A school robotics centre fields several junior teams a year and needs a small two-wheeled soccer robot that it can build up, program and tune for each team and each hall. The robot plays indoors on a walled carpet field, among other robots that ram it. It must find an infrared ball of 74 mm on any side, gather it at the front and keep it while driving forward and backing away. It must also know which way it faces, keep off the walls and read the grey scale printed on the floor.

Pupils work on it between games. They need a display with two lines of text, plugs they can reach, and a battery that comes out without taking anything else apart. They load programs from a laptop with a nine-pin serial port, and the centre's chargers are for 12 V packs.

The maker is a small university workshop that machines, prints and solders for itself. It cuts no moulds, and one technician assembles each robot with hand tools.

| Target or limit | Value |
|---|---|
| Volume | 10 a year |
| Size (class rule) | inside an upright cylinder 220 mm across, 220 mm high |
| Mass | 2.0 kg at most |
| Top speed | 0.8 m/s at least |
| Play on one charge | 1 h at a mean of 25 W, 12 V |
| Held ball, depth behind a straight edge across the front | 25 mm at most |
| Carpet seams to cross | 2 mm |
| Ram from the side, at the widest point | 150 N |
| Knock on the ball-holding gear, knock by the ball, push on the display | 50 N each |
| Wheel jammed at full power | no damage |

The designer's answer:

**What the game asks**

I estimate 1.77 kg, so the weight is 17.4 N. Sizes are in mm, measured from the floor midway between the wheels.

**Fitting everything into the cylinder**

1. *Two decks.* The lower deck is 218 across, 1 inside the class cylinder all round. Drives, battery and ball gear fill it, so no 98 × 106 circuit board can lie there. The boards stack on an upper deck instead, and the top of the compass comes to 201.

2. *Height between the decks.* The battery leaves backward over the rear skid, whose pin is 32 high. The 52 high pack is lifted to 33, so its top reaches 85. Standoffs of 78 put the upper deck's underside at 92, which leaves 7.

3. *Deck material.* Both decks are 5 mm polycarbonate, because acrylic cracks under a knock on the posts. A strip of deck outside each wheel takes the ram. Over the 57 long well, 150 N gives about 0.8 N·m where the strip is narrowest, 4.9 wide near the rounded corner. That is 800 / (5 × 4.9² / 6) = 40 MPa, against a yield near 60.

**Driving and standing**

4. *Wheels and motors.* Wheels are bought 65 × 26 model-car wheels on 12 mm hexagons. The gearmotors are 25 across, 34:1 and 290 rpm, set in line with the wheels. A 37 mm motor would touch the deck (32.5 − 18.5 = 14, the deck's top) and leave no wall for its holder.
   - Speed: 290 / 60 × π × 0.065 = 0.99 m/s unloaded.
   - Torque: a tyre carries 6.4 N and slips at about 6.4 × 0.0325 = 0.21 N·m, with friction of 1. The motor is rated at 0.27 and stalls at 1.1.
   - Bearing: the wheel's middle is only 7.5 outside the gearbox bush, so there is no outer bearing.
   - Hub: a 1.5 mm spring pin goes through hub and shaft. A set screw's tip would see 1.1 / 0.00114 = 960 N at stall and might mark the shaft.

5. *Three skids.* Two rigid acetal skids stand 60 ahead of the axle. A third, rigid and level, would lift a tyre on any hump, so the one 95 behind the axle is sprung. Its spring gives 0.225 N/mm × 13 = 2.9 N, where the weight asks 1.9 N. The surplus puts (2.9 − 1.9) × 95 / 60 = 1.6 N on the front skids, and the tyres keep three quarters of the weight. All soles are shallow cones that rise 3.2.

**Keeping the ball**

6. *Roller.* A sponge roller of 27 × 18, at a height of 74, gives the ball backspin. It touches the ball 49° above the equator. Alone it would climb the ball, so a nylon arm with a felt pad stops the ball at its equator, 71 ahead of the axle. The ball then lies 1.2 inside the roller's circle, and sponge and rear spring share that at about 1 N.

7. *Two roller motors.* With 1 N and friction near 1, the roller needs 1 × 13.5 = 13.5 mN·m. One 4 mN·m motor through a 16.5 : 9 belt gives 7.3, and two give 14.7, only 9% more on a guessed force, so the current with a held ball must be measured. Unloaded, the roller runs at 5,600 / 1.83 = 3,050 rpm. Round urethane belts, stretched 9%, slip near stall.

8. *Adjustable posts.* Halls and balls differ, so each roller post stands on an M8 stem with nuts above and below the deck. The nut on the post's foot turns 1.1 clear of the roller motor's clamp and is set by finger. Printed guides clamp round the posts and are swung until they clear the ball by 0.2.

**Power, boards and leads**

9. *Battery.* A sealed lead-acid pack of only 2.1 Ah weighs about 0.8 kg and would take the robot to 2.2 kg. Ten NiMH cells, 12 V and 2.7 Ah, weigh 0.40 kg. Cells of 2.1 Ah in the same size hold 12 × 2.1 = 25.2 Wh, which lasts the hour only while they are new and full. The centre must say whether its 12 V chargers suit NiMH.

10. *Two identical controllers.* Each has its own nine-pin serial plug and drives one wheel and one roller motor, so one spare board serves both places. A distribution board below them carries fuse, switches and sensor sockets. Four stalled motors draw 2 × 5.6 + 2 × 0.7 = 12.6 A, so the main switch is a 16 A type. A 1.85 A resettable fuse guards each wheel motor, and a 70 °C switch is tied to its can.

11. *Sensors.* Five ball sensors stand round the lower deck. Three ultrasonic rangers look ahead and 45° to each side. The compass sits on top, nearly 150 above the nearest motor. A floor sensor looks down between the drives. The ball and floor sensors' eyes and the boards' fuses are not in the model yet.

12. *Leads.* Those that rise to the boards pass the upper deck with their plugs on, through a grommet of 20 bore and two slots. None crosses a turning joint.

**Making ten a year**

- Decks and battery frame: routed, with rounded inside corners for the cutter.
- Skids, post feet and heads, roller core, pulleys: turned.
- Motor mounts: milled.
- Motor clamps: laser-cut from 6 mm plate, then drilled and tapped from the edges.
- Display plate: laser-cut, bent, then drilled.
- Ball guides, ball stop, skid cap: printed in nylon powder, without supports.
- Standoffs, stack spacers, hubs: turned from hexagon bar. Each hub is then drilled across together with its motor's shaft.
- Roller shaft and ranger brackets: cut from rod and angle, then milled, the hardened shaft with carbide.
- Circuit boards: etched and soldered.
- Bought: wheels, roller tread, motors, bearings, belts, battery, rangers, compass, display, switches and plugs.

**Assembly and service**

1. Fit skids, battery frame, small sensors and ball stop to the lower deck.
2. Build each drive complete with its wheel, lower it into its well and screw it from below.
3. Fit the roller motors, then the roller with both posts as one unit, then the belts.
4. Raise the standoffs and plug in the floor board.
5. Feed the leads through the upper deck, screw it down and add the rangers.
6. Stack the boards, then add compass and display.
7. Plug in the leads, strap in the battery, and set the roller against a ball.

**Check against the brief**

| Target | Verdict |
|---|---|
| 10 a year | met: no part needs a mould |
| Cylinder 220 × 220 | met: 218 across, 201 high |
| 2.0 kg | met by estimate at 1.77 kg; fully fitted boards may bring it to about 1.90, to be weighed before release |
| 0.8 m/s | met: 4.5 N on the skids at friction 0.6 costs 0.04 N·m a wheel, leaving about 0.95 m/s |
| 1 h at 25 W | met: 12 × 2.7 = 32.4 Wh, so the pack may age to 25 / 32.4 = 77% of its capacity and must then be replaced; to be tested |
| Ball depth 25 | met: 90.5 − 71 = 19.5, from the guides' lugs |
| Holding the ball | to be tested; it relies on a soft tread and a pad without rebound |
| Finding the ball on any side | to be tested; the widest gap between sensors is 104°, at the back |
| Heading, walls, grey scale | to be tested with all motors running |
| Display, plugs, serial port | met: two lines, and a nine-pin plug on each controller at the stack's edge; reach past the leads to be tried |
| 2 mm seams | met in geometry: soles rise 3.2 and the lowest metal outside the skids is at 4.5; to be tested at speed |
| 150 N ram | met: 40 MPa against 60 |
| 50 N on a post | met: 50 × 60 = 3.0 N·m at the deck gives 113 MPa in the stem's root, against at least 240, and about 15 MPa in the deck, against 60 |
| 50 N by the ball | met: about 90 N along the stop's front screw and as much across each of its two screws, 7 MPa in its arm, where nylon bears about 45, and 90 / (π × 2.9 × 8) = 1.2 MPa on its threads |
| 50 N on the display | not shown: 43 N backward, 80 above the upper deck, puts up to 0.8 N·m on each of the stack's four feet, since the thin boards hardly stiffen it. Their 5 mm faces alone might dent the deck, as 800 / 12 = 67 MPa passes its yield, so each foot stands on a steel washer 9 across, which brings it to 800 / 70 = 11 MPa. The lowest studs' 2.3 necks see about 0.6 N·m, alone 600 / 1.2 = 500 MPa and past brass's yield, so their preload must be worked out or thicker studs drawn; to be tested |
| Jammed wheel | fuse and thermal switch to be tested; the hub's spring pin sees 1.1 / 0.004 = 275 N at each side of the shaft and bears about 790, and the drilled shaft is to be tested at stall |
| Battery change | met: strap off, plug out, lift, pull back |

Weak spots that stay open:

- The strip outside each wheel bars the way, so changing a wheel means lifting out its drive; the centre must say if that will do.
- A full-power start can tip the robot back 3.3° onto the rear skid's stop. That lifts the roller by up to 4.4, more than its 1.2 of grip, so programs must ramp their starts; if the ball is still lost, the rear spring or travel must change.
- Each millimetre that a post is raised takes a millimetre of thread from the 4 mm nut under the deck, so the stem must be backed out of the head as far.

design.py (build123d, millimetres) builds the pieces and their assembly, and ends with product, the parts list, where each made piece names the folder of its shop programs. Its other words: bodies: what moves as one, the first standing still; joins: how the copies of a body hold; joints: a tree, each at 0 in the pose drawn; stops: copies that meet at the end of a range; couples: gears, screws, belts and cables; rolls: how it runs on the floor; springs: their two ends; cables: drawn only; order: each copy with the way it comes from, and how far; show: about six seconds of the product at work; along: threaded on before the wire is fixed; yearly: how many are made in a year; spec: the ratings, loads, sizes and flows of such a product; drives: what moves each axis. Part 1 of 3:

FILE: design.py
"""Two-wheeled junior soccer robot. x forward, y to its left, z up; the origin is on the floor between the wheels."""
import functools
import math

from build123d import *


RIGHT, LEFT = -1, 1
SIDES = (RIGHT, LEFT)
UP = (Align.CENTER, Align.CENTER, Align.MIN)
DOWN = (Align.CENTER, Align.CENTER, Align.MAX)
PITCH = {2: 0.4, 2.5: 0.45, 3: 0.5, 4: 0.7, 8: 1.25}
CLEAR = {2: 2.4, 2.5: 2.9, 3: 3.4, 4: 4.5, 8: 8.4}
TAP_DRILL = {2: 1.6, 2.5: 2.05, 3: 2.5, 8: 6.8}
DRILL_POINT = 118
SINK_D = 6.8  # seat of an ISO 10642 M3 head
EDGE = 0.3  # broken edges and lead-ins
WAVE_T = 0.5  # a DIN 137 spring washer, pressed flat

# Decks
DECK_R, DECK_T = 109, 5
LOWER_Z = 9
LOWER_TOP = LOWER_Z + DECK_T
STANDOFF_L, STANDOFF_AF, STANDOFF_THREAD = 78, 6, 8
UPPER_Z = LOWER_TOP + STANDOFF_L
UPPER_TOP = UPPER_Z + DECK_T
STANDOFFS = [(x, s * y) for x, y in ((41, 72), (-85, 52)) for s in SIDES]
NOSE_X, NOSE_R = 87, 50
NOTCH_X, NOTCH_W, NOTCH_R, LOBE_R = 72, 48, 3.5, 11
WELL_L, WELL_W, WELL_R = 57, 29, 6
UPPER_SIDE, UPPER_FRONT, UPPER_HOLLOW = 101, 61, 52
UPPER_CUT = ((23, UPPER_SIDE), (UPPER_FRONT, 71))  # ends of the slanted front corner
UPPER_ROUNDS = (40, 35, 22)  # at the back, middle and front of each side
LEAD_HOLE, LEAD_HOLE_D = (-46, -52), 24  # the power leads pass with their plugs on
GROMMET_BORE, GROMMET_D, GROMMET_LIP = 20, 28, 1.5
RIBBON_SLOT, RIBBON_SLOT_SIZE = (-7, -61), (28, 8)  # passes the ribbon's plug
SENSOR_SLOT, SENSOR_SLOT_SIZE = (-21, 68), (66, 10)  # left of the stack; passes the plugs of the ball sensors and the left roller motor
TAG_SIZE, TAG_T, TAG_R = (11, 18), 1, 2
TAGS = [(63.5, 1.5, 10), (57, 84, 45), (-76, -69, 48)]

# Skids: two rigid ones under the front, and a sprung one at the back that holds the nose down on them; the tyres keep three quarters of the weight
SKIDS, REAR_SKID = [(60, s * 52) for s in SIDES], (-95, 0)
SOLE_D, SOLE_FLAT, SOLE_RISE, SOLE_H = 22, 5, 3.2, 3.5  # a shallow cone, which rides over a 3 mm seam
PLUNGER_D, PLUNGER_BORE, PLUNGER_L, SKID_TRAVEL = 8, 8.2, 32, LOWER_Z - SOLE_H
CLIP, CLIP_GROOVE_W = (12, 6, 0.7), 0.8  # DIN 6799: outside, groove, thickness
SPRING_WIRE, SPRING_D, SPRING_COILS, SPRING_FREE, SPRING_L = 0.6, 10, 7, 27, 14  # 2.9 N as fitted, 4.2 N pushed home; the weight asks 1.9 N
SPRING_Z = LOWER_TOP + CLIP[2]
SKID_CAP_D, SKID_CAP_BORE, SKID_CAP_ROOF, SKID_CAP_EAR, SKID_CAP_SCREWS = 17, 13, 3, (9, 6.5), 26

# Wheels: bought complete; 1/10 model-car standard, 52 x 26 rim on a 12 mm hexagon with an M4 stud
TYRE_D, TYRE_W, TYRE_WALL, TYRE_SHOULDER = 65, 26, 2.5, 4
AXLE_Z, WHEEL_Y = TYRE_D / 2, 87
GROOVES, GROOVE_W, GROOVE_DEPTH = 24, 1, 0.7
GROOVE_LINE = ((9, 0.1), (-1, 6.5), (-6.2, 14))  # along the tread and across it
RIM_D, RIM_BED_D, RIM_LIP, RIM_WALL = 52, 49, 1.2, 1.5
RIM_DISH, RIM_DISH_T, RIM_NOSE_D, RIM_WEB = 4.5, 2.5, 10, 6.5
RIM_BOSS_D, RIM_SOCKET, RIM_PLAY = 18, 5, 0.3
INSERT_W = 20
VENT_D = 3  # through tread, foam and rim, so that the tyre breathes
HUB_AF, HUB_Y, HUB_L, HUB_STUD, HUB_BORE_L = 12, 81, 12, 14, 8.5  # the hexagon lies inside the rim
HUB_END = HUB_Y + HUB_L
HUB_PIN, HUB_PIN_Z, PIN_GRIP = (1.5, 10), 4, 0.05  # a spring pin through hub and shaft, drawn a little over its hole
RELIEF = {3: (2.3, 1.2), 4: (3, 1.5)}  # diameter and width of a stud's thread relief

# Gearmotors: 25D face, two M3 holes 17 apart round a 7 mm bush, 4 mm D shaft
GEAR_D, GEAR_L, CAN_D, CAN_L, BELL_L = 25, 21, 24.4, 31, 4
ENCODER_D, ENCODER_L = 22, 15  # 67 long with its cap
GEAR_FACE, GEAR_SCREWS, BUSH_D, BUSH_L, AXLE_D, AXLE_L, FLAT = 77, 17, 7, 2.5, 4, 12, 0.5
GEAR_RATIO, GEAR_RPM, GEAR_RATED, GEAR_STALL = 34, 290, 0.27, 1.1  # N m; the tyre slips at about 0.2
CUTOUT, CUTOUT_Y = (3.6, 7.5, 20), 43  # a thermal switch lies against the back of each can
TIE_W, TIE_T, TIE_HEAD = 2.5, 1, 4
MOUNT_Y, MOUNT_T, MOUNT_W, MOUNT_FOOT, CUP_D, CUP_WALL = 64, 8, 40, 6, 31, 3
MOUNT_L = GEAR_FACE + CUP_WALL - MOUNT_Y
MOUNT_BORE, MOUNT_BUSH, MOUNT_SCREWS, MOUNT_THREAD = GEAR_D + 0.1, BUSH_D + 0.2, 30, 6

# Dribbler. The nut on each foot turns clear of the roller motor: it is set by finger, and locked by the nut under the deck.
POST_X, POST_Y, ROLLER_Z = 75.5, 39, 74
POST_D, FOOT_L, STEM_D, STEM_L, STEM_Z = 13, 19, 8, 56, 4.5  # the stem ends flush with its nut under the deck
NECK_Z, NECK_L, CAP_D, CAP_H, CAP_EDGE = 45, 22, 21, 14, 1
HEAD_THREAD, HEAD_PASSAGE = 17, 7.5
BEARING = (4, 9, 4)  # 684: bore, outside, width
BEARING_RINGS = (5.6, 5.9)  # where the inner ring ends, and the outer ring with its shields begins
BEARING_Y, BEARING_SEAT = POST_Y + 5, BEARING[1] - 0.05  # shut in between the seat's shoulder and the pulley's nose
SHAFT_D, SHAFT_L, FLAT_L = 4, 140, 5
ROLLER_D, ROLLER_W, ROLLER_EDGE, CORE_D, COLLAR_D, COLLAR_L = 27, 18, 2, 19, 15, 8
TREAD_STRETCH = 1.5  # the sponge's bore is so much under the core
BELT_Y, BELT_D, BELT_L = 60, 1.5, 125  # its free length: the pulleys stretch it by 9%
PULLEY_D, PULLEY_W, PULLEY_PITCH, PULLEY_HUB_D, PULLEY_HUB_L, PULLEY_NOSE_D = 18, 6, 16.5, 15, 6.5, 5.5
PULLEY_Y = BEARING_Y + BEARING[2]
PULLEY_NOSE = BELT_Y - PULLEY_W / 2 - PULLEY_HUB_L - PULLEY_Y
PULLEY_SCREW_Z = PULLEY_NOSE + PULLEY_HUB_L / 2
ROLLER_SCREW, DRIVER_SCREW = (2.5, 6), (2, 4)  # set screws
SHAFT_FLATS = (-PULLEY_Y - PULLEY_SCREW_Z, (ROLLER_W + COLLAR_L) / 2, PULLEY_Y + PULLEY_SCREW_Z)
MOTOR_X, MOTOR_Z, MOTOR_FACE, MOTOR_D, MOTOR_L, SPINDLE_D, SPINDLE_L = 50, 33.5, 53, 32, 19, 2, 9
MOTOR_CAP, MOTOR_TAG, MOTOR_RIVET = (30.5, 2), (11, -4, 1), (9.5, 7)
MOTOR_RPM, MOTOR_RATED, MOTOR_STALL = 5600, 0.004, 0.012  # N m
DRIVER_D, DRIVER_Y, DRIVER_L, DRIVER_PITCH, DRIVER_SCREW_Z = 12, 55, 7, 9, 2.2
BELT_RATIO = PULLEY_PITCH / DRIVER_PITCH
BELT_GROOVE = BELT_D + 0.1
CLAMP_Y, CLAMP_T, CLAMP_WALL, CLAMP_FOOT, CLAMP_SLIT = 47, 6, 2.5, (30, 9), 1.5
CLAMP_LUG, CLAMP_SCREW_X, CLAMP_SCREWS, CLAMP_THREAD = (24.5, 13), -21, (-21, -13.5), 6
GUIDE_Z, GUIDE_H, GUIDE_AF, GUIDE_SLIT = 58, 9, 18, 1.2  # the guides are swung until they just clear a 74 mm ball under the roller
GUIDE_NOSE, GUIDE_NOSE_R, GUIDE_EAR = (7, 15, 6), 7, (7, 13)  # the nose from the collar's middle; the ear's diameter and height
GUIDE_LUG_X, GUIDE_LUG_D, GUIDE_LUG_W = 11, 8, 9
# The ball stop meets the ball at its equator, so that the roller cannot climb it; felt deadens the rebound. The ball then lies 1.2 into
# the roller's circle, which the sponge and the rear skid's spring share at about 1 N
BALL_D, STOP_X, PAD_D, PAD_T = 74, 71, 10, 2
STOP_AT, STOP_FOOT, STOP_HEAD = (32, -14.5), (16, 9), (7, 15)
STOP_SCREW, STOP_SCREWS, STOP_PILOT = (2.9, 13), 8, (2.3, 10)

# Battery: two rows of five NiMH A cells, 17 x 50, in a sleeve
BATTERY, BATTERY_X, BATTERY_R = (35, 86, 52), -60.5, 4
FRAME_PLAY, FRAME_W = 0.5, 7
STRAP_W, STRAP_T, STRAP_LAP, STRAP_SLOT = 20, 1.5, 40, (25, 4)
PLUG_SIZE, PLUG_AT = (10, 27, 10), (-29, 27)

# Board stack
STACK_X, STACK_PITCH = -23, (86, 96)
BOARD, BOARD_T, BOARD_R, BOARD_HOLE = (98, 106), 1.6, 2, 3.2
STACK_HOLES = [(i * STACK_PITCH[0] / 2, j * STACK_PITCH[1] / 2) for i in (-1, 1) for j in SIDES]
STACK_POSTS = [(STACK_X + u, v) for u, v in STACK_HOLES]
SPACER_AF, SPACER_STUD, SPACER_THREAD = 5, 6, 6
SPACERS = {"base": 19.2, "middle": 32, "top": 25, "display": 15}
FOOT_WASHER = (9, 3.2, 0.8)  # outside, bore, thickness; it keeps the stack's feet from denting the deck
PERF_Z = UPPER_TOP + FOOT_WASHER[2] + SPACERS["base"]
CONTROLLER_Z = [PERF_Z + BOARD_T + SPACERS["middle"], PERF_Z + 2 * BOARD_T + SPACERS["middle"] + SPACERS["top"]]
STACK_TOP = CONTROLLER_Z[1] + BOARD_T
GRID = 2.54
PERF_HOLE, PERF_ROWS, PERF_COLUMNS, PERF_AT = 1, 27, 9, (36, 8)
SERIAL_AT = (-24, -50)  # DE-9 plug: the middle of its flange, from the board's middle
RUN_SWITCH_AT, RUN_SWITCH, RUN_SWITCH_PITCH, RUN_SWITCH_HOLE = (40, -35), (8, 13, 13), 4.7, 1.9
SWITCH_AT, SWITCH_BODY = (-BOARD[0] / 2, -14), (11, 19, 12.7)  # the main switch, at the back edge
SWITCH_BLADES_IN, SWITCH_PITCH, SWITCH_HOLE = 14, 7, 3.3
STRIP_PINS, SOCKET_H, HEADER_H = 9, 5.7, 2.5
CARRIER, CARRIER_AT, CARRIER_STRIPS = (45, 32), (-27.5, -29), ((-17.5, 4), (15.5, 4))
CARRIER_Z = STACK_TOP + SOCKET_H + HEADER_H
COMPASS, COMPASS_STRIP = (32, 35), (11.5, 3)  # CMPS03; its strip from the carrier's middle
COMPASS_Z = CARRIER_Z + BOARD_T + SOCKET_H + HEADER_H
CONTROLLER_SOCKETS = {"supply": (12, -43), "wheel": (28, -43), "roller": (45, 16), "display": (4.5, -17.3), "bus": (-33, 22)}
PERF_SOCKETS = {"battery": (-30.5, -38), "upper supply": (-17.5, -38), "lower supply": (-6.5, -38), "floor": (20, -41), "bus": (-33, 22),
                "right ranger": (20, -31), "front ranger": (18, 0), "left ranger": (18, 19)}
TERMINAL, RIBBON_PLUG = (12, 13, 14), (25, 9, 15)
PERF_BALL_SOCKETS = [(11 * k, 46) for k in (1, 0, 2, -1, -2)]  # lying, along the left edge

# Display
PLATE_W, PLATE_T, PLATE_R, PLATE_BACK, PLATE_FOLD, PLATE_L, PLATE_CORNER = 106, 2, 2, 7, 5, 44, 3
PLATE_LEAN = 30
PLATE_X, PLATE_Z = STACK_X + STACK_PITCH[0] / 2, STACK_TOP + SPACERS["display"]
LCD, LCD_HOLES, LCD_DROP = (90, 38), (84, 31), 22
BEZEL, BEZEL_X, BEZEL_BEAD, GLASS = (74, 22, 5), 3, (66, 1.2, 0.4), (69, 15)
MODULE_SPACER = (5.5, 3.2, 2)  # outside, bore, length

# Rangers: SRF08
RANGERS = [(39, -69.5, -45), (47.5, 0, 0), (39, 69.5, 45)]  # the board's face, and the way it looks
RANGER, RANGER_Z, RANGER_CAN, RANGER_CANS = (44, 20), 12, (16, 12), 23.2
RANGER_HOLES = [(s * 19.2, s * 7.6) for s in SIDES]
RANGER_MESH, RANGER_EYE, RANGER_EYE_V = (1.2, 0.8), (4.5, 2), 6.5  # pitch and hole of the cans' mesh; the light sensor and its height
ANGLE = (12, 25, 1.5)  # foot, height, wall
ANGLE_BACK = BOARD_T + MODULE_SPACER[2]
ANGLE_NOTCH, ANGLE_NOTCH_R, ANGLE_SCREWS = (22, 14), 3, [(7.5, s * 13) for s in SIDES]
ANGLE_BOARD_HOLES = [(-u, RANGER_Z + v) for u, v in RANGER_HOLES]

# Ball and floor sensors
BALL_SENSORS = [(49, 0, 0), (55, -72.5, -33), (55, 72.5, 33), (-58, -73, -128), (-58, 73, 128)]
SENSOR_BOARD, SENSOR_HOLES, SENSOR_HOLE_SIZE, SENSOR_SOCKET = (14, 23), [(0, s * 7.8) for s in SIDES], 2.2, (-3.4, 0)
SENSOR_SPACER, FLOOR_SPACER = (2, 4, 8), (2.5, 5, 15)  # bought standoffs: thread, across flats, length
SENSOR_Z, FLOOR_Z = LOWER_TOP + SENSOR_SPACER[2], LOWER_TOP + FLOOR_SPACER[2]
FLOOR_BOARD, FLOOR_HOLES, FLOOR_HOLE_SIZE = (66, 18), [(i * 29.5, 0) for i in (-1, 1)], 2.7  # a strip between the motors' ends
FLOOR_EYE, FLOOR_WINDOW = (7, 0), 12
FLOOR_SOCKETS = {"ribbon": (-12, 0), "right encoder": (17, 0), "left encoder": (23, 0)}  # all on top


def spot(x, y, turn=0, z=0):
    return Pos(x, y, z) * Rot(0, 0, turn)


def across(side, y, x=0, z=AXLE_Z):
    """A place on a cross axis: its Z points outward on that side, its Y up."""
    return Pos(x, 0, z) * Rot(0, 0, 0 if side == RIGHT else 180) * Rot(90, 0, 0) * Pos(0, 0, y)


def plan(place, points):
    return [tuple((place * Pos(*p)).position)[:2] for p in points]


FLIP = Rot(180, 0, 0)
MOUNT_HOLES = [(i * MOUNT_SCREWS / 2, s * (MOUNT_Y + MOUNT_T / 2)) for s in SIDES for i in (-1, 1)]
CLAMP_HOLES = [(MOTOR_X + x, s * CLAMP_Y) for s in SIDES for x in CLAMP_SCREWS]
STRAP_SLOTS = [(i * (BATTERY[0] + STRAP_SLOT[1]) / 2, 0) for i in (-1, 1)]  # from the pack's middle
POSTS = [(POST_X, s * POST_Y) for s in SIDES]
SENSOR_LEGS = [p for s in BALL_SENSORS for p in plan(spot(*s), SENSOR_HOLES)]
RUN_SWITCH_PINS = [(RUN_SWITCH_AT[0], RUN_SWITCH_AT[1] + k * RUN_SWITCH_PITCH) for k in (-1, 0, 1)]
SWITCH_PINS = [(SWITCH_AT[0] + SWITCH_BLADES_IN, SWITCH_AT[1] + s * SWITCH_PITCH / 2) for s in SIDES]
STOP_PILOTS = [(i * STOP_SCREWS / 2, 0) for i in (-1, 1)]
STOP_HOLES = plan(Pos(*STOP_AT), STOP_PILOTS)
SKID_CAP_EARS = [(0, s * SKID_CAP_SCREWS / 2) for s in SIDES]
SKID_CAP_HOLES = plan(Pos(*REAR_SKID), SKID_CAP_EARS)
ANGLE_PLACES = [spot(*r, UPPER_TOP) * spot(-ANGLE_BACK, 0, 180) for r in RANGERS]
ANGLE_HOLES = [p for a in ANGLE_PLACES for p in plan(a, ANGLE_SCREWS)]
LOWER_SCREWS = STANDOFFS + MOUNT_HOLES + CLAMP_HOLES
LOWER_DRILLED = [(p, CLEAR[3]) for p in LOWER_SCREWS + SKIDS + STOP_HOLES] + [(p, CLEAR[2]) for p in SENSOR_LEGS] + [(p, CLEAR[2.5]) for p in FLOOR_HOLES]
UPPER_DRILLED = [(p, CLEAR[3]) for p in STANDOFFS + STACK_POSTS + ANGLE_HOLES]
LCD_PLANE = Plane((PLATE_FOLD, 0, PLATE_T), x_dir=(0, 1, 0), z_dir=(math.cos(math.radians(PLATE_LEAN)), 0, math.sin(math.radians(PLATE_LEAN))))
LCD_SCREWS = [(i * LCD_HOLES[0] / 2, j * LCD_HOLES[1] / 2) for i in (-1, 1) for j in (-1, 1)]


def point_length(d):
    return d / 2 / math.tan(math.radians(DRILL_POINT / 2))


def drill_depth(d, thread):
    """The full diameter of a tap hole ends three pitches under its thread."""
    return thread + 3 * PITCH[d]


def turned(points):
    """A solid of revolution about Z from (radius, z) points."""
    with BuildPart() as part:
        with BuildSketch(Plane.XZ):
            Polygon(*points, align=None)
        revolve(axis=Axis.Z)
    return part.part


def tapped(d, thread):
    """The room of a blind tapped hole, from z = 0 downward."""
    core, depth = TAP_DRILL[d] / 2, drill_depth(d, thread)
    return turned([(0, 0), (d / 2, 0), (d / 2, -thread), (core, -thread), (core, -depth), (0, -depth - point_length(2 * core))])


def stud(d, length):
    """A threaded stud with its relief and chamfer, from z = 0 upward."""
    neck, width = RELIEF[d]
    return turned([(0, 0), (neck / 2, 0), (neck / 2, width), (d / 2, width), (d / 2, length - PITCH[d]), (d / 2 - PITCH[d], length), (0, length)])


def hexagon(af):
    return RegularPolygon(af / 2, 6, major_radius=False)


def corners(sketch, test):
    return sketch.vertices().filter_by(test)


# ---------------------------------------------------------------- chassis

def lower_outline():
    with BuildSketch() as outline:
        Circle(DECK_R)
        with Locations((NOSE_X + DECK_R / 2, 0)):
            Rectangle(DECK_R, 2 * DECK_R, mode=Mode.SUBTRACT)
        with Locations((NOTCH_X + NOTCH_W / 2, 0)):
            RectangleRounded(NOTCH_W, NOTCH_W, NOTCH_R, mode=Mode.SUBTRACT)
        fillet(corners(outline, lambda v: v.X > NOSE_X - 0.1 and abs(v.Y) > POST_Y), NOSE_R)
        fillet(corners(outline, lambda v: v.X > NOSE_X - 0.1 and abs(v.Y) < POST_Y), LOBE_R)
        with Locations(*[(0, s * WHEEL_Y) for s in SIDES]):
            RectangleRounded(WELL_L, WELL_W, WELL_R, mode=Mode.SUBTRACT)
        with Locations(FLOOR_EYE):
            Circle(FLOOR_WINDOW / 2, mode=Mode.SUBTRACT)
        with Locations(*POSTS):
            Circle(CLEAR[STEM_D] / 2, mode=Mode.SUBTRACT)
        with Locations(REAR_SKID):
            Circle(PLUNGER_BORE / 2, mode=Mode.SUBTRACT)
        with Locations((BATTERY_X, 0)), Locations(*STRAP_SLOTS):
            SlotOverall(*STRAP_SLOT, rotation=90, mode=Mode.SUBTRACT)
    return outline.sketch


def make_lower_deck():
    with BuildPart() as deck:
        extrude(lower_outline(), DECK_T)
        for at, d in LOWER_DRILLED:
            with Locations(at):
                Hole(d / 2)
        with Locations(*SKID_CAP_HOLES):
            Hole(3 / 2)
    return deck.part


def upper_outline():
    (x1, y1), (x2, y2) = UPPER_CUT
    x0 = -math.sqrt(DECK_R**2 - UPPER_SIDE**2)
    with BuildSketch() as outline:
        with BuildLine():
            ThreePointArc((x0, y1), (-DECK_R, 0), (x0, -y1))
            Polyline((x0, -y1), (x1, -y1), (x2, -y2))
            ThreePointArc((x2, -y2), (UPPER_HOLLOW, 0), (x2, y2))
            Polyline((x2, y2), (x1, y1), (x0, y1))
        make_face()
        for x, r in zip((x0, x1, x2), UPPER_ROUNDS):
            fillet(corners(outline, lambda v: abs(v.X - x) < 0.01), r)
        with Locations(LEAD_HOLE):
            Circle(LEAD_HOLE_D / 2, mode=Mode.SUBTRACT)
        with Locations(SENSOR_SLOT):
            SlotOverall(*SENSOR_SLOT_SIZE, mode=Mode.SUBTRACT)
        with Locations(RIBBON_SLOT):
            SlotOverall(*RIBBON_SLOT_SIZE, mode=Mode.SUBTRACT)
    return outline.sketch


def make_upper_deck():
    with BuildPart() as deck:
        extrude(upper_outline(), DECK_T, dir=(0, 0, 1))
        for at, d in UPPER_DRILLED:
            with Locations(at):
                Hole(d / 2)
    return deck.part


def make_standoff():
    with BuildPart() as standoff:
        with BuildSketch():
            hexagon(STANDOFF_AF)
        extrude(amount=STANDOFF_L)
        with Locations(FLIP, Pos(0, 0, STANDOFF_L)):
            add(tapped(3, STANDOFF_THREAD), mode=Mode.SUBTRACT)
    return standoff.part


def sole(high):
    """A skid's shallow cone stands on z = 0."""
    return turned([(0, 0), (SOLE_FLAT / 2, 0), (SOLE_D / 2, SOLE_RISE), (SOLE_D / 2, high), (0, high)])


def make_skid():
    """It fills the room under the deck, and is tapped right through."""
    with BuildPart() as skid:
        add(sole(LOWER_Z))
        Hole(3 / 2)
    return skid.part


def make_rear_skid():
    """The clip stops it on the deck's top, the sole under the deck."""
    with BuildPart() as skid:
        add(sole(SOLE_H))
        with Locations((0, 0, SOLE_H)):
            Cylinder(PLUNGER_D / 2, PLUNGER_L - SOLE_H, align=UP)
        chamfer(skid.edges().sort_by(Axis.Z)[-1], 2 * EDGE)
        with Locations((0, 0, LOWER_TOP)):
            add(sleeve(PLUNGER_D, CLIP[1], CLIP_GROOVE_W), mode=Mode.SUBTRACT)
    return skid.part


def make_skid_spring():
    return sleeve(SPRING_D, SPRING_D - 2 * SPRING_WIRE, SPRING_L)


def make_skid_cap():
    """It stands on z = 0; its roof seats the spring and guides the plunger's end."""
    (wide, high), room = SKID_CAP_EAR, CLIP[2] + SPRING_L
    with BuildPart() as cap:
        Cylinder(SKID_CAP_D / 2, room + SKID_CAP_ROOF, align=UP)
        fillet(cap.edges().sort_by(Axis.Z)[-1], 1)
        with BuildSketch():
            SlotCenterToCenter(SKID_CAP_SCREWS, wide, rotation=90)
        extrude(amount=high)
        Cylinder(SKID_CAP_BORE / 2, room, align=UP, mode=Mode.SUBTRACT)
        Hole(CLEAR[PLUNGER_D] / 2)
        with Locations(*SKID_CAP_EARS):
            Hole(CLEAR[3] / 2)
    return cap.part


def make_tag():
    with BuildPart() as tag:
        with BuildSketch():
            RectangleRounded(*TAG_SIZE, TAG_R)
        extrude(amount=TAG_T)
    return tag.part


def frame_outline():
    """It keeps the pack's foot from sliding in a collision."""
    with BuildSketch() as outline:
        window = RectangleRounded(BATTERY[0] + 2 * FRAME_PLAY, BATTERY[1] + 2 * FRAME_PLAY, BATTERY_R + FRAME_PLAY)
        offset(amount=FRAME_W)
        add(window, mode=Mode.SUBTRACT)
        with Locations(*STRAP_SLOTS):
            SlotOverall(*STRAP_SLOT, rotation=90, mode=Mode.SUBTRACT)
    return outline.sketch


def make_battery_frame():
    with BuildPart() as frame:
        extrude(frame_outline(), DECK_T)
    return frame.part


# ---------------------------------------------------------------- wheel drive, each along its Z

def mount_outline():
    foot = LOWER_TOP - AXLE_Z
    toe = Vector(MOUNT_W / 2, foot + MOUNT_FOOT)
    r = CUP_D / 2 + 0.5
    touch = Vector(r, 0).rotate(Axis.Z, math.degrees(math.atan2(toe.Y, toe.X) + math.acos(r / toe.length)))
    with BuildSketch() as outline:
        with BuildLine():
            Polyline((-touch.X, touch.Y), (-toe.X, toe.Y), (-toe.X, foot), (toe.X, foot), toe, touch)
            ThreePointArc(touch, (0, r), (-touch.X, touch.Y))
        make_face()
    return outline.sketch


def make_motor_mount():
    with BuildPart() as mount:
        extrude(mount_outline(), MOUNT_T, dir=(0, 0, 1))
        Cylinder(CUP_D / 2, MOUNT_L, align=UP)
        Cylinder(MOUNT_BORE / 2, MOUNT_L - CUP_WALL, align=UP, mode=Mode.SUBTRACT)
        Cone(MOUNT_BORE / 2 + EDGE, MOUNT_BORE / 2, EDGE, align=UP, mode=Mode.SUBTRACT)
        Hole(MOUNT_BUSH / 2)
        with Locations(*[(i * GEAR_SCREWS / 2, 0, MOUNT_L) for i in (-1, 1)]):
            CounterSinkHole(CLEAR[3] / 2, SINK_D / 2, CUP_WALL, 90)
        with Locations(*[Pos(i * MOUNT_SCREWS / 2, LOWER_TOP - AXLE_Z, MOUNT_T / 2) * Rot(90, 0, 0) for i in (-1, 1)]):
            add(tapped(3, MOUNT_THREAD), mode=Mode.SUBTRACT)
    return mount.part


def set_screw_hole(z, d, reach=12):
    """The tapped hole of a set screw, from the axis along +Y."""
    return Pos(0, 0, z) * Rot(-90, 0, 0) * Solid.make_cylinder(d / 2, reach)


def vent():
    return set_screw_hole(0, VENT_D, TYRE_D)


def pin_hole(z):
    """The hole of a hub's pin, right across the axis."""
    return Pos(0, -HUB_AF, z) * Rot(-90, 0, 0) * Solid.make_cylinder(HUB_PIN[0] / 2, 2 * HUB_AF)


def make_hub_pin():
    """A slotted spring pin about Z."""
    d, length = HUB_PIN
    with BuildPart() as pin:
        Cylinder((d + PIN_GRIP) / 2, length)
        Hole(0.3 * d)
        Box(d, 0.2 * d, length, align=(Align.MIN, Align.CENTER, Align.CENTER), mode=Mode.SUBTRACT)
    return pin.part


def make_hub():
    r = AXLE_D / 2
    with BuildPart() as hub:
        with BuildSketch():
            hexagon(HUB_AF)
        extrude(amount=HUB_L)
        with Locations((0, 0, HUB_L)):
            add(stud(4, HUB_STUD))
        add(turned([(0, 0), (r + EDGE, 0), (r, EDGE), (r, HUB_BORE_L), (r - 0.1, HUB_BORE_L), (r - 0.1, HUB_BORE_L + 0.5), (0, HUB_BORE_L + 0.5 + point_length(AXLE_D - 0.2))]), mode=Mode.SUBTRACT)
        add(pin_hole(HUB_PIN_Z), mode=Mode.SUBTRACT)
    return hub.part


def make_rim():
    """z = 0 is the middle of the tread."""
    w, lip, bed, inside = TYRE_W / 2, RIM_D / 2, RIM_BED_D / 2, RIM_BED_D / 2 - RIM_WALL
    seat, boss, nose = HUB_END - WHEEL_Y, RIM_BOSS_D / 2, RIM_NOSE_D / 2
    face, back = seat + RIM_WEB, w - RIM_DISH_T
    with BuildPart() as rim:
        with BuildSketch(Plane.XZ):
            Polygon((0, seat - RIM_SOCKET), (boss, seat - RIM_SOCKET), (boss, back - RIM_DISH * (inside - boss) / (inside - nose)), (inside, back), (inside, -w), (lip, -w),
                    (lip, RIM_LIP - w), (bed, RIM_LIP - w), (bed, w - RIM_LIP), (lip, w - RIM_LIP), (lip, w), (inside, w), (nose, w - RIM_DISH), (nose, face), (0, face), align=None)
        revolve(axis=Axis.Z)
        with BuildSketch(Plane.XY.offset(seat)):
            hexagon(HUB_AF + RIM_PLAY)
        extrude(amount=-RIM_SOCKET, mode=Mode.SUBTRACT)
        chamfer(rim.edges().filter_by(GeomType.LINE).filter_by(lambda e: abs(e.center().Z - seat + RIM_SOCKET) < 0.01), 2 * EDGE)
        Hole(CLEAR[4] / 2)
        add(vent(), mode=Mode.SUBTRACT)
    return rim.part


def tyre_ring(inset, bore):
    """The tyre's outer form, or one that lies inset inside it."""
    with BuildPart() as ring:
        with BuildSketch(Plane.XZ) as section:
            with Locations((bore / 2, 0)):
                Rectangle((TYRE_D - bore) / 2 - inset, TYRE_W - 2 * inset, align=(Align.MIN, Align.CENTER))
            fillet(section.vertices().group_by(Axis.X)[-1], TYRE_SHOULDER - inset if inset < TYRE_WALL else 0.4)
        revolve(axis=Axis.Z)
    return ring.part


@functools.cache
def make_tyre():
    with BuildPart() as grooves:
        with BuildSketch(Plane.XZ.offset(-TYRE_D / 2 - 1)):
            with BuildLine():
                for s in SIDES:
                    ThreePointArc(*[(u, s * v) for u, v in GROOVE_LINE])
            trace(line_width=GROOVE_W)
        extrude(amount=TYRE_SHOULDER + 1)
    with BuildPart() as tyre:
        add(tyre_ring(0, RIM_BED_D))
        with PolarLocations(0, GROOVES):
            add(grooves.part, mode=Mode.SUBTRACT)
        add(tyre_ring(GROOVE_DEPTH, RIM_BED_D))  # the grooves' floor
        with BuildSketch(Plane.XZ):
            with Locations((TYRE_D / 2, 0)):
                Rectangle(2 * GROOVE_DEPTH, GROOVE_W)
            with Locations(*[(0, s * TYRE_W / 2) for s in SIDES]):
                Rectangle(RIM_D / 2, 2 * RIM_LIP, align=(Align.MIN, Align.CENTER))
        revolve(axis=Axis.Z, mode=Mode.SUBTRACT)
        add(tyre_ring(TYRE_WALL, RIM_BED_D - 2), mode=Mode.SUBTRACT)  # hollow for the foam insert
        add(vent(), mode=Mode.SUBTRACT)
    return tyre.part


def make_tyre_insert():
    with BuildPart() as insert:
        Cylinder(TYRE_D / 2 - TYRE_WALL, INSERT_W)
        Hole(RIM_BED_D / 2)
        add(vent(), mode=Mode.SUBTRACT)
    return insert.part


# ---------------------------------------------------------------- dribbler

def sleeve(d, bore, length):
    with BuildPart() as part:
        Cylinder(d / 2, length, align=UP)
        Hole(bore / 2)
    return part.part


def make_post_foot():
    with BuildPart() as foot:
        Cylinder(POST_D / 2, FOOT_L, align=UP)
        chamfer(foot.edges().filter_by(GeomType.CIRCLE), EDGE)
        Hole(CLEAR[STEM_D] / 2)
    return foot.part


def make_post_head():
    """The neck stands on z = 0; the bearing seat opens toward -Y."""
    with BuildPart() as head:
        with Locations((0, 0, NECK_L)):
            Cylinder(CAP_D / 2, CAP_H, align=UP)
        fillet(head.edges().sort_by(Axis.Z)[-1], CAP_EDGE)
        Cylinder(POST_D / 2, NECK_L, align=UP)
        chamfer(head.edges().sort_by(Axis.Z)[0], EDGE)
        with Locations(FLIP):
            add(tapped(STEM_D, HEAD_THREAD), mode=Mode.SUBTRACT)
        with Locations(Pos(0, -CAP_D / 2, ROLLER_Z - NECK_Z) * Rot(90, 0, 0)):
            CounterBoreHole(HEAD_PASSAGE / 2, BEARING_SEAT / 2, CAP_D / 2 - BEARING_Y + POST_Y)
    return head.part


def ball_guide(side):
    """A slit collar about Z, whose nose points to the middle of the robot."""
    x, y, z = GUIDE_NOSE
    with BuildPart() as guide:
        with BuildSketch():
            RegularPolygon(GUIDE_AF / 2, 8, major_radius=False, rotation=22.5)
            with Locations((0, 0)):
                Rectangle(GUIDE_LUG_X, GUIDE_LUG_W, align=(Align.MIN, Align.CENTER))
        extrude(amount=GUIDE_H / 2, both=True)
        with Locations((GUIDE_LUG_X, 0, 0)):
            Cylinder(GUIDE_LUG_D / 2, GUIDE_LUG_W, rotation=(90, 0, 0))
        with BuildSketch():
            Polygon((-3, 0), (3, 0), (x + 2, -side * y), (x - 5, -side * y), align=None)
        extrude(amount=GUIDE_H / 2 - 1, both=True)
        with Locations((x, -side * y, z)):
            Sphere(GUIDE_NOSE_R, rotation=(0, 0, 180))
        with BuildPart(Plane.XY.offset(z)) as ear:
            with Locations((x, -side * y)):
                Cylinder(GUIDE_EAR[0] / 2, GUIDE_EAR[1], align=UP)
            fillet(ear.edges().sort_by(Axis.Z)[-1], 1.5)
        Hole(POST_D / 2)
        Box(2 * GUIDE_LUG_X, GUIDE_SLIT, GUIDE_H, align=(Align.MIN, Align.CENTER, Align.CENTER), mode=Mode.SUBTRACT)
        with Locations((GUIDE_LUG_X, 0, 0)):
            Cylinder(CLEAR[2.5] / 2, GUIDE_LUG_W, rotation=(90, 0, 0), mode=Mode.SUBTRACT)
    return guide.part


def make_right_ball_guide():
    return ball_guide(RIGHT)


def make_left_ball_guide():
    return mirror(ball_guide(RIGHT), Plane.XZ)


def make_ball_stop():
    """A column on z = 0, whose arm reaches forward past the front sensor's lead."""
    (long, wide), (deep, head) = STOP_FOOT, STOP_HEAD
    top, face, side = BALL_D / 2 + PAD_D / 2 - LOWER_TOP, STOP_X - PAD_T - STOP_AT[0], PAD_D / 2 - STOP_AT[1]
    with BuildPart() as stop:
        Box(long, wide, top, align=UP)
        with BuildSketch(Plane.XY.offset(top)):
            Polygon((long / 2, -wide / 2), (face, side - head), (face, side), (face - deep, side), (long / 2, wide / 2), align=None)
        extrude(amount=-PAD_D)
        fillet(stop.edges().filter_by(Axis.Z).group_by(Axis.X)[0], 2)
        with Locations(*[Pos(*p) * FLIP for p in STOP_PILOTS]):
            Hole(STOP_PILOT[0] / 2, STOP_PILOT[1])
    return stop.part


def make_stop_pad():
    with BuildPart() as pad:
        Cylinder(PAD_D / 2, PAD_T, align=DOWN)
    return pad.part


def make_roller_shaft():
    """Along Z, with a flat toward +Y for each set screw."""
    with BuildPart() as shaft:
        Cylinder(SHAFT_D / 2, SHAFT_L)
        chamfer(shaft.edges().filter_by(GeomType.CIRCLE), EDGE)
        with Locations(*[(0, SHAFT_D / 2, z) for z in SHAFT_FLATS]):
            Box(SHAFT_D, 2 * FLAT, FLAT_L, mode=Mode.SUBTRACT)
    return shaft.part


def make_roller_core():
    w, end, r = ROLLER_W / 2, ROLLER_W / 2 + COLLAR_L, SHAFT_D / 2
    with BuildPart() as core:
        add(turned([(r, -w), (CORE_D / 2 - EDGE, -w), (CORE_D / 2, EDGE - w), (CORE_D / 2, w), (COLLAR_D / 2, w), (COLLAR_D / 2, end - EDGE), (COLLAR_D / 2 - EDGE, end), (r + EDGE, end), (r, end - EDGE)]))
        add(set_screw_hole(SHAFT_FLATS[1], ROLLER_SCREW[0]), mode=Mode.SUBTRACT)
    return core.part


def make_roller_tread():
    """As sold, before it is stretched over the core."""
    with BuildPart() as tread:
        Cylinder(ROLLER_D / 2, ROLLER_W)
        fillet(tread.edges().filter_by(GeomType.CIRCLE), ROLLER_EDGE)
        Hole((CORE_D - TREAD_STRETCH) / 2)
    return tread.part


def belt_groove(pitch_d, outer_d, z):
    """A round-bottomed groove for the cord."""
    with BuildPart() as groove:
        with BuildSketch(Plane.XZ):
            SlotCenterPoint((outer_d / 2 + 1, z), (pitch_d / 2 + (BELT_GROOVE - BELT_D) / 2, z), BELT_GROOVE)
        revolve(axis=Axis.Z)
    return groove.part


def make_roller_pulley():
    """Its nose, at z = 0, bears on the bearing's inner ring."""
    r, nose, hub, rim = SHAFT_D / 2, PULLEY_NOSE_D / 2, PULLEY_HUB_D / 2, PULLEY_D / 2
    disc = PULLEY_NOSE + PULLEY_HUB_L
    with BuildPart() as pulley:
        add(turned([(r + EDGE, 0), (nose, 0), (nose, PULLEY_NOSE), (hub, PULLEY_NOSE), (hub, disc), (rim, disc), (rim, disc + PULLEY_W), (r, disc + PULLEY_W), (r, EDGE)]))
        add(belt_groove(PULLEY_PITCH, PULLEY_D, BELT_Y - PULLEY_Y), mode=Mode.SUBTRACT)
        add(set_screw_hole(PULLEY_SCREW_Z, ROLLER_SCREW[0]), mode=Mode.SUBTRACT)
    return pulley.part


def make_motor_pulley():
    r, rim = SPINDLE_D / 2, DRIVER_D / 2
    with BuildPart() as pulley:
        add(turned([(r + EDGE, 0), (rim - EDGE, 0), (rim, EDGE), (rim, DRIVER_L), (r, DRIVER_L), (r, EDGE)]))
        add(belt_groove(DRIVER_PITCH, DRIVER_D, BELT_Y - DRIVER_Y), mode=Mode.SUBTRACT)
        add(set_screw_hole(DRIVER_SCREW_Z, DRIVER_SCREW[0]), mode=Mode.SUBTRACT)
    return pulley.part


def clamp_outline():
    foot = LOWER_TOP - MOTOR_Z
    with BuildSketch() as outline:
        Circle(MOTOR_D / 2 + CLAMP_WALL)
        with Locations((-CLAMP_LUG[0], foot)):
            Rectangle(*CLAMP_FOOT, align=(Align.MIN, Align.MIN))
        Rectangle(*CLAMP_LUG, align=(Align.MAX, Align.CENTER))
        Circle(MOTOR_D / 2, mode=Mode.SUBTRACT)
        Rectangle(MOTOR_D, CLAMP_SLIT, align=(Align.MAX, Align.CENTER), mode=Mode.SUBTRACT)
    return outline.sketch


def make_motor_clamp():
    """A slit ring about Z on a foot."""
    lug = CLAMP_LUG[1] / 2
    with BuildPart() as clamp:
        extrude(clamp_outline(), CLAMP_T / 2, both=True)
        with Locations(Pos(CLAMP_SCREW_X, 0, 0) * Rot(-90, 0, 0)):
            Cylinder(CLEAR[3] / 2, lug, align=UP, mode=Mode.SUBTRACT)
            Cylinder(3 / 2, lug, align=DOWN, mode=Mode.SUBTRACT)
        with Locations(*[Pos(x, LOWER_TOP - MOTOR_Z, 0) * Rot(90, 0, 0) for x in CLAMP_SCREWS]):
            add(tapped(3, CLAMP_THREAD), mode=Mode.SUBTRACT)
    return clamp.part


# ---------------------------------------------------------------- boards and their holders

def stack_spacer(length):
    """Tapped below, with a stud on top."""
    with BuildPart() as spacer:
        with BuildSketch():
            hexagon(SPACER_AF)
        extrude(amount=length)
        with Locations((0, 0, length)):
            add(stud(3, SPACER_STUD))
        with Locations(FLIP):
            add(tapped(3, SPACER_THREAD), mode=Mode.SUBTRACT)
    return spacer.part


def make_base_spacer():
    return stack_spacer(SPACERS["base"])


def make_middle_spacer():
    return stack_spacer(SPACERS["middle"])


def make_top_spacer():
    return stack_spacer(SPACERS["top"])


def make_display_spacer():
    with BuildPart() as spacer:
        with BuildSketch():
            hexagon(SPACER_AF)
        extrude(amount=SPACERS["display"])
        Hole(3 / 2)
    return spacer.part


def board_leg(d, af, length):
    """A bought standoff: tapped below, with a stud on top."""
    with BuildPart() as leg:
        with BuildSketch():
            hexagon(af)
        extrude(amount=length)
        Cylinder(d / 2, length + SPACER_STUD, align=UP)
        Cylinder(d / 2, SPACER_THREAD, align=UP, mode=Mode.SUBTRACT)
    return leg.part


def make_sensor_spacer():
    return board_leg(*SENSOR_SPACER)


def make_floor_spacer():
    return board_leg(*FLOOR_SPACER)


def make_module_spacer():
    return sleeve(*MODULE_SPACER)


def bare_board(size, holes=(), d=BOARD_HOLE, r=1):
    with BuildPart() as board:
        with BuildSketch():
            RectangleRounded(*size, r)
            if holes:
                with Locations(*holes):
                    Circle(d / 2, mode=Mode.SUBTRACT)
        extrude(amount=BOARD_T)
    return board.part


def perforations():
    return [(PERF_AT[0] + p.position.X, PERF_AT[1] + p.position.Y) for p in GridLocations(GRID, GRID, PERF_COLUMNS, PERF_ROWS).local_locations]


def make_distribution_board():
    with BuildPart() as board:
        add(bare_board(BOARD, STACK_HOLES, r=BOARD_R))
        for places, d in ((perforations(), PERF_HOLE), (RUN_SWITCH_PINS, RUN_SWITCH_HOLE), (SWITCH_PINS, SWITCH_HOLE)):
            with Locations(*places):
                Hole(d / 2)
    return board.part


def make_controller_board():
    return bare_board(BOARD, STACK_HOLES, r=BOARD_R)


def make_compass_carrier():
    return bare_board(CARRIER)


def make_ball_sensor_board():
    return bare_board(SENSOR_BOARD, SENSOR_HOLES, SENSOR_HOLE_SIZE)


def make_floor_board():
    return bare_board(FLOOR_BOARD, FLOOR_HOLES, FLOOR_HOLE_SIZE)


def make_display_plate():
    """The flange lies on z = 0, with its two screws on the Y axis."""
    lean = math.radians(PLATE_LEAN)
    fold = Vector(PLATE_FOLD - PLATE_T / 2 * math.tan(math.pi / 4 - lean / 2), PLATE_T / 2)
    tip = fold + Vector(math.sin(lean), -math.cos(lean)) * PLATE_L
    with BuildPart() as plate:
        with BuildSketch(Plane.XZ):
            with BuildLine():
                FilletPolyline((-PLATE_BACK, PLATE_T / 2), fold, tip, radius=PLATE_R + PLATE_T / 2)
            trace(line_width=PLATE_T)
        extrude(amount=PLATE_W / 2, both=True)
        across_ends = plate.edges().filter_by(GeomType.LINE).filter_by(lambda e: abs(e.length - PLATE_T) < 0.01).group_by(Axis.X)
        fillet(across_ends[0] + across_ends[-1], PLATE_CORNER)
        with Locations(*[(0, s * STACK_PITCH[1] / 2, PLATE_T) for s in SIDES]):
            Hole(CLEAR[3] / 2, PLATE_T)
        with Locations(*[LCD_PLANE.location * Pos(u, v - LCD_DROP) for u, v in LCD_SCREWS]):
            Hole(CLEAR[3] / 2, PLATE_T)
    return plate.part


def make_ranger_bracket():
    """An angle along Y with its heel at the origin; the foot points to +X."""
    foot, high, wall = ANGLE
    with BuildPart() as bracket:
        Box(wall, RANGER[0], high, align=(Align.MIN, Align.CENTER, Align.MIN))
        Box(foot, RANGER[0], wall, align=(Align.MIN, Align.CENTER, Align.MIN))
        with BuildSketch(Plane.YZ):
            with Locations((0, high)):
                RectangleRounded(ANGLE_NOTCH[0], 2 * ANGLE_NOTCH[1], ANGLE_NOTCH_R)
            with Locations(*ANGLE_BOARD_HOLES):
                Circle(CLEAR[2.5] / 2)
        extrude(amount=wall, mode=Mode.SUBTRACT)
        with Locations(*ANGLE_SCREWS):
            Hole(CLEAR[3] / 2)
    return bracket.part


# ---------------------------------------------------------------- bought units

def make_gearmotor():
    """Its face is z = 0."""
    with BuildPart() as case:
        Cylinder(GEAR_D / 2, GEAR_L, align=DOWN)
        Cylinder(CAN_D / 2, GEAR_L + CAN_L - BELL_L, align=DOWN)
        Cylinder(ENCODER_D / 2, GEAR_L + CAN_L + ENCODER_L, align=DOWN)
        fillet(case.edges().sort_by(Axis.Z)[0], 1.5)
        Cylinder(BUSH_D / 2, BUSH_L, align=UP)
        with Locations((0, 0, BUSH_L)):
            Hole(AXLE_D / 2 + 0.02, 10)
        with Locations(*[(i * GEAR_SCREWS / 2, 0) for i in (-1, 1)]):
            Hole(3 / 2, 4)
    return case.part


def make_gearmotor_bell():
    return sleeve(CAN_D, ENCODER_D, BELL_L)


def make_gearmotor_shaft():
    with BuildPart() as shaft:
        with Locations((0, 0, AXLE_L)):
            Cylinder(AXLE_D / 2, AXLE_L + 7.4, align=DOWN)
        chamfer(shaft.edges().sort_by(Axis.Z)[-1], EDGE)
        with Locations((0, AXLE_D / 2, AXLE_L)):
            Box(AXLE_D, 2 * FLAT, 8, align=DOWN, mode=Mode.SUBTRACT)
        add(pin_hole(HUB_Y + HUB_PIN_Z - GEAR_FACE), mode=Mode.SUBTRACT)
    return shaft.part


def make_roller_motor():
    """Its face is z = 0."""
    with BuildPart() as case:
        Cylinder(MOTOR_D / 2, MOTOR_L, align=DOWN)
        fillet(case.edges().sort_by(Axis.Z)[-1], 2)
        Cylinder(3, 1.5, align=UP)
        with Locations((0, 0, -MOTOR_L)):
            Cylinder(MOTOR_CAP[0] / 2, MOTOR_CAP[1], align=UP, mode=Mode.SUBTRACT)
        with Locations((0, 0, 1.5)):
            Hole(SPINDLE_D / 2 + 0.02, 12)
    return case.part


def make_roller_motor_cap():
    """The motor's back: the rear bearing's boss in its rings, the brushes' rivets, and two solder tags; a dot marks the plus tag, at +X."""
    with BuildPart() as cap:
        Cylinder(MOTOR_CAP[0] / 2, MOTOR_CAP[1], align=UP)
        for r, high in ((7.5, 0.4), (5, 0.8)):
            with Locations(FLIP):
                add(sleeve(2 * r, 2 * r - 2, high))
        Cylinder(2.5, 1.4, align=DOWN)
        with Locations(*[(i * MOTOR_TAG[0], MOTOR_TAG[1]) for i in (-1, 1)]):
            Cylinder(1.5, MOTOR_TAG[2], align=DOWN)
        with Locations(*[(i * MOTOR_RIVET[0], MOTOR_RIVET[1]) for i in (-1, 1)]):
            Cylinder(1.5, 0.5, align=DOWN)
        with Locations((MOTOR_TAG[0] + 1, 0)):
            Cylinder(0.7, 0.3, align=DOWN)
    return cap.part


def make_roller_motor_shaft():
    with BuildPart() as shaft:
        with Locations((0, 0, SPINDLE_L)):
            Cylinder(SPINDLE_D / 2, SPINDLE_L + 10.4, align=DOWN)
    return shaft.part


def make_belt():
    """Round cord in the XY plane, about the motor's axis at the origin."""
    far = Vector(POST_X - MOTOR_X, ROLLER_Z - MOTOR_Z)
    r1, r2, way = DRIVER_PITCH / 2, PULLEY_PITCH / 2, far.normalized()
    n1, n2 = [way.rotate(Axis.Z, s * math.degrees(math.acos((r1 - r2) / far.length))) for s in SIDES]
    with BuildPart() as belt:
        with BuildLine() as path:
            first = Line(n1 * r1, far + n1 * r2)
            ThreePointArc(far + n1 * r2, far + way * r2, far + n2 * r2)
            Line(far + n2 * r2, n2 * r1)
            ThreePointArc(n2 * r1, way * -r1, n1 * r1)
        with BuildSketch(Plane(first @ 0, z_dir=first % 0)):
            Circle(BELT_D / 2)
        sweep(path=path.wire())
    return belt.part


def make_bearing_inner():
    return sleeve(BEARING_RINGS[0], BEARING[0], BEARING[2])


def make_bearing_outer():
    with BuildPart() as ring:
        Cylinder(BEARING[1] / 2, BEARING[2], align=UP)
        chamfer(ring.edges().filter_by(GeomType.CIRCLE), EDGE)
        Hole(BEARING_RINGS[1] / 2)
    return ring.part


def make_battery():
    with BuildPart() as pack:
        Box(*BATTERY, align=UP)
        fillet(pack.edges().filter_by(Axis.Z), BATTERY_R)
    return pack.part


def make_battery_plug():
    with BuildPart() as plug:
        Box(*PLUG_SIZE)
        fillet(plug.edges().filter_by(Axis.Y), 3)
    return plug.part

def make_battery_strap():
    """Hook-and-loop tape round the pack and through the deck, whose top is z = 0; it laps at the back."""
    wide, high = BATTERY[0], BATTERY[2] + DECK_T
    with BuildPart() as strap:
        with BuildSketch(Plane.XZ):
            with Locations((0, high / 2 - DECK_T)):
                RectangleRounded(wide + 2 * STRAP_T, high + 2 * STRAP_T, STRAP_T)
                Rectangle(wide, high, mode=Mode.SUBTRACT)
            with Locations((-wide / 2 - STRAP_T, BATTERY[2])):
                Rectangle(STRAP_T, STRAP_LAP, align=Align.MAX)
        extrude(amount=STRAP_W / 2, both=True)
    return strap.part


def make_grommet():
    """The deck's underside is z = 0."""
    bore, groove, lip, top = GROMMET_BORE / 2, LEAD_HOLE_D / 2, GROMMET_D / 2, DECK_T + GROMMET_LIP
    with BuildPart() as grommet:
        add(turned([(bore, -GROMMET_LIP), (lip, -GROMMET_LIP), (lip, 0), (groove, 0), (groove, DECK_T), (lip, DECK_T), (lip, top), (bore, top)]))
        ends = grommet.edges().filter_by(GeomType.CIRCLE).group_by(Axis.Z)
        fillet(ends[0] + ends[-1], 1)
    return grommet.part


def make_skid_clip():
    outside, groove, thick = CLIP
    with BuildPart() as clip:
        add(sleeve(outside, groove, thick))
        Box(outside, 0.88 * groove, thick, align=(Align.MIN, Align.CENTER, Align.MIN), mode=Mode.SUBTRACT)
    return clip.part


def make_thermal_switch():
    """It lies along Z, against the -X side of a can about Z."""
    with BuildPart() as switch:
        with Locations((-(CAN_D + CUTOUT[0]) / 2, 0)):
            Box(*CUTOUT)
        fillet(switch.edges().filter_by(Axis.Z), 1)
    return switch.part


def make_motor_tie():
    """Drawn tight round can and thermal switch, and cut off."""
    r, back, half = CAN_D / 2, -CAN_D / 2 - CUTOUT[0], CUTOUT[1] / 2
    corner = Vector(back, half)
    touch = Vector(r, 0).rotate(Axis.Z, math.degrees(math.atan2(half, back) - math.acos(r / corner.length)))
    with BuildPart() as tie:
        with BuildSketch():
            with BuildLine():
                Polyline(touch, corner, (back, -half), (touch.X, -touch.Y))
                ThreePointArc((touch.X, -touch.Y), (r, 0), touch)
            inside = make_face()
            offset(amount=TIE_T)
            add(inside, mode=Mode.SUBTRACT)
        extrude(amount=TIE_W / 2, both=True)
        with Locations((back - TIE_HEAD / 2, 0)):
            Box(TIE_HEAD, TIE_HEAD, TIE_HEAD)
    return tie.part


def make_main_switch():
    """A right-angled rocker that lies on z = 0; its bezel stands over the board's edge at x = 0, and faces -X."""
    deep, wide, high = SWITCH_BODY
    with BuildPart() as switch:
        Box(*SWITCH_BODY, align=(Align.MIN, Align.CENTER, Align.MIN))
        with Locations((-1, 0, high / 2)):
            Box(2, wide + 2, high + 2)
        with BuildSketch(Plane.XY.offset(high / 2)):
            Polygon((-2, -8), (-2, 8), (-3, 8), (-5, -8), align=None)
        extrude(amount=5, both=True)
        with Locations(*[(SWITCH_BLADES_IN + 1.5, s * SWITCH_PITCH / 2, high / 2) for s in SIDES]):
            Box(SWITCH_BLADES_IN + 1.5 - deep, 0.8, 3, align=(Align.MAX, Align.CENTER, Align.MAX))
            Box(3, 0.8, high / 2 + 3, align=(Align.MAX, Align.CENTER, Align.MAX))
    return switch.part


def make_run_switch():
    with BuildPart() as switch:
        Box(*RUN_SWITCH, align=UP)
        with GridLocations(0, RUN_SWITCH_PITCH, 1, 3):
            Box(1.3, 0.8, 3, align=DOWN)
        with Locations((0, 0, RUN_SWITCH[2])):
            Cylinder(3, 2, align=UP)
            with Locations(Rot(15, 0, 0)):
                Cylinder(1.3, 7, align=UP)
    return switch.part


def make_serial_plug():
    """DE-9, right-angled; it hangs under z = 0 and opens toward -Y."""
    with BuildPart() as plug:
        Box(31, 1, 12.5, align=(Align.CENTER, Align.MIN, Align.MAX))
        Box(31, 10, 2.5, align=(Align.CENTER, Align.MIN, Align.MAX))
        Box(19, 10, 11, align=(Align.CENTER, Align.MIN, Align.MAX))
        face = Plane.XZ.shift_origin((0, 0, -6.25))
        with BuildSketch(face) as shell:
            Trapezoid(18.5, 9, 80)
            fillet(shell.vertices(), 2.5)
            offset(amount=-0.5, mode=Mode.SUBTRACT)
        extrude(amount=6)
        with BuildSketch(face):
            with Locations(*[(2.77 * (k - (n - 1) / 2), v) for n, v in ((5, -1.42), (4, 1.42)) for k in range(n)]):
                Circle(0.5)
        extrude(amount=5)
        with BuildSketch(face):
            with Locations((-12.5, 0), (12.5, 0)):
                Circle(1.6)
        extrude(amount=-1, mode=Mode.SUBTRACT)
    return plug.part


def coded_terminal(pole):
    """A two-pole header with its screw plug and a coding key at one pole; it hangs under z = 0, pins on the X axis, and opens toward -Y."""
    wide, deep, high = TERMINAL
    with BuildPart() as terminal:
        with Locations((0, 2, 0)):
            Box(wide, deep - 2, high, align=(Align.CENTER, Align.MAX, Align.MAX))
            Box(wide - 2, deep - 1, high - 1, align=(Align.CENTER, Align.MAX, Align.MAX))
        with Locations(*[Pos(i * GRID, 3 - deep, -8) * Rot(90, 0, 0) for i in (-1, 1)]):
            Hole(1.6, 3)
        with Locations(*[Pos(i * GRID, -5, -high) * FLIP for i in (-1, 1)]):
            Hole(1.8, 2)
        with Locations((pole * GRID, 2, -high)):
            Box(1.2, 4, 0.8, align=(Align.CENTER, Align.MAX, Align.MAX))
    return terminal.part


def make_terminal():
    return coded_terminal(1)


def make_motor_terminal():
    return coded_terminal(-1)


def make_ribbon_plug():
    """A keyed 14-way box header with its ribbon plug, standing on z = 0."""
    long, wide, high = RIBBON_PLUG
    with BuildPart() as plug:
        Box(long, wide, 9, align=UP)
        Box(long - 3, wide - 3, high, align=UP)
        with Locations((0, 0, high)):
            Box(long - 7, 1.5, 1, align=DOWN, mode=Mode.SUBTRACT)
    return plug.part


def strip_pins():
    return GridLocations(0, GRID, 1, STRIP_PINS)


def make_pin_socket():
    with BuildPart() as socket:
        Box(GRID, STRIP_PINS * GRID, SOCKET_H, align=UP)
        with Locations((0, 0, SOCKET_H)), strip_pins():
            Box(0.6, 0.6, 5, align=DOWN, mode=Mode.SUBTRACT)
    return socket.part


def make_pin_header():
    with BuildPart() as header:
        Box(GRID, STRIP_PINS * GRID, HEADER_H, align=UP)
        with strip_pins():
            Box(0.64, 0.64, 4.5, align=DOWN)
    return header.part


def make_compass():
    """Its pin strip lies under the origin."""
    with BuildPart() as compass:
        with Locations((2.5 - COMPASS[0] / 2, 0)):
            Box(*COMPASS, BOARD_T, align=UP)
        with Locations((0, 0, BOARD_T)), strip_pins():
            Cone(0.9, 0.3, 1.6, align=UP)
    return compass.part


def make_compass_chip():
    with BuildPart() as chip:
        Box(7.5, 18, 2.3, align=UP)
        with GridLocations(9, 1.27, 2, 14):
            Box(1.5, 0.4, 1.2, align=UP)
    return chip.part


def make_compass_sensor():
    """A small eight-legged chip: the two field sensors, and their amplifier."""
    with BuildPart() as chip:
        Box(4, 5, 1.6, align=UP)
        with GridLocations(5, 1.27, 2, 4):
            Box(1, 0.4, 0.8, align=UP)
    return chip.part


def make_compass_resonator():
    with BuildPart() as resonator:
        Box(7, 3, 2, align=UP)
        fillet(resonator.edges().group_by(Axis.Z)[-1], 0.6)
    return resonator.part


def make_display_board():
    with BuildPart() as board:
        add(bare_board(LCD, LCD_SCREWS))
        with Locations((BEZEL_X - BEZEL[0] / 2 - 1.5, 0, BOARD_T)), GridLocations(0, 6, 1, 4):  # the backlight's solder joints
            Cone(1.2, 0.5, 1, align=UP)
    return board.part


def make_display_bezel():
    with BuildPart() as bezel:
        Box(*BEZEL, align=UP)
        fillet(bezel.edges().group_by(Axis.Z)[-1], 0.6)
        Box(*GLASS, BEZEL[2], align=UP, mode=Mode.SUBTRACT)
        with BuildSketch(Plane.XY.offset(BEZEL[2])):
            with GridLocations(0, (BEZEL[1] + GLASS[1]) / 2, 1, 2):
                SlotOverall(*BEZEL_BEAD[:2])
        extrude(amount=-BEZEL_BEAD[2], mode=Mode.SUBTRACT)
    return bezel.part


def make_display_glass():
    with BuildPart() as glass:
        Box(*GLASS, BEZEL[2] - 0.5, align=UP)
    return glass.part


def make_display_plug():
    """A 2 x 8 header, right-angled, with its ribbon plug; it points to -X."""
    with BuildPart() as plug:
        Box(12, 23, 6, align=(Align.MAX, Align.CENTER, Align.MIN))
        with Locations((-9.5, 0, 6)):
            Box(1.2, 20.5, 1, align=DOWN, mode=Mode.SUBTRACT)
        with Locations((0, 0, 1.5), (0, 0, 4)), GridLocations(0, GRID, 1, 8):
            Box(3, 0.64, 0.64, align=(Align.MIN, Align.CENTER, Align.CENTER))
    return plug.part


def make_ranger_board():
    """Its face is z = 0, and it looks along +Z."""
    with BuildPart() as board:
        Box(*RANGER, BOARD_T, align=DOWN)
        with Locations(*RANGER_HOLES):
            Hole(CLEAR[2.5] / 2)
        with Locations((0, 0), (0, -5)):  # solder joints between the cans
            Cone(0.9, 0.3, 0.8, align=UP)
    return board.part


def make_ranger_can():
    """A mesh lies a little behind its rolled rim."""
    (d, length), (pitch, hole), sunk = RANGER_CAN, RANGER_MESH, 0.8
    mouth = d / 2 - 1.5
    with BuildPart() as can:
        Cylinder(d / 2, length, align=UP)
        fillet(can.edges().sort_by(Axis.Z)[-1], 0.6)
        with Locations((0, 0, length)):
            Hole(mouth, sunk)
        with BuildSketch(Plane.XY.offset(length - sunk)):
            with Locations(*[p for p in GridLocations(pitch, pitch, 10, 10).local_locations if p.position.length < mouth - hole]):
                Rectangle(hole, hole)
        extrude(amount=-hole / 2, mode=Mode.SUBTRACT)
    return can.part


def make_ranger_eye():
    with BuildPart() as eye:
        Cylinder(RANGER_EYE[0] / 2, RANGER_EYE[1], align=UP)
        fillet(eye.edges().sort_by(Axis.Z)[-1], 0.5)
    return eye.part


def make_ranger_plug():
    with BuildPart() as plug:
        Box(16, 9, 4, align=(Align.CENTER, Align.MAX, Align.MAX))
    return plug.part
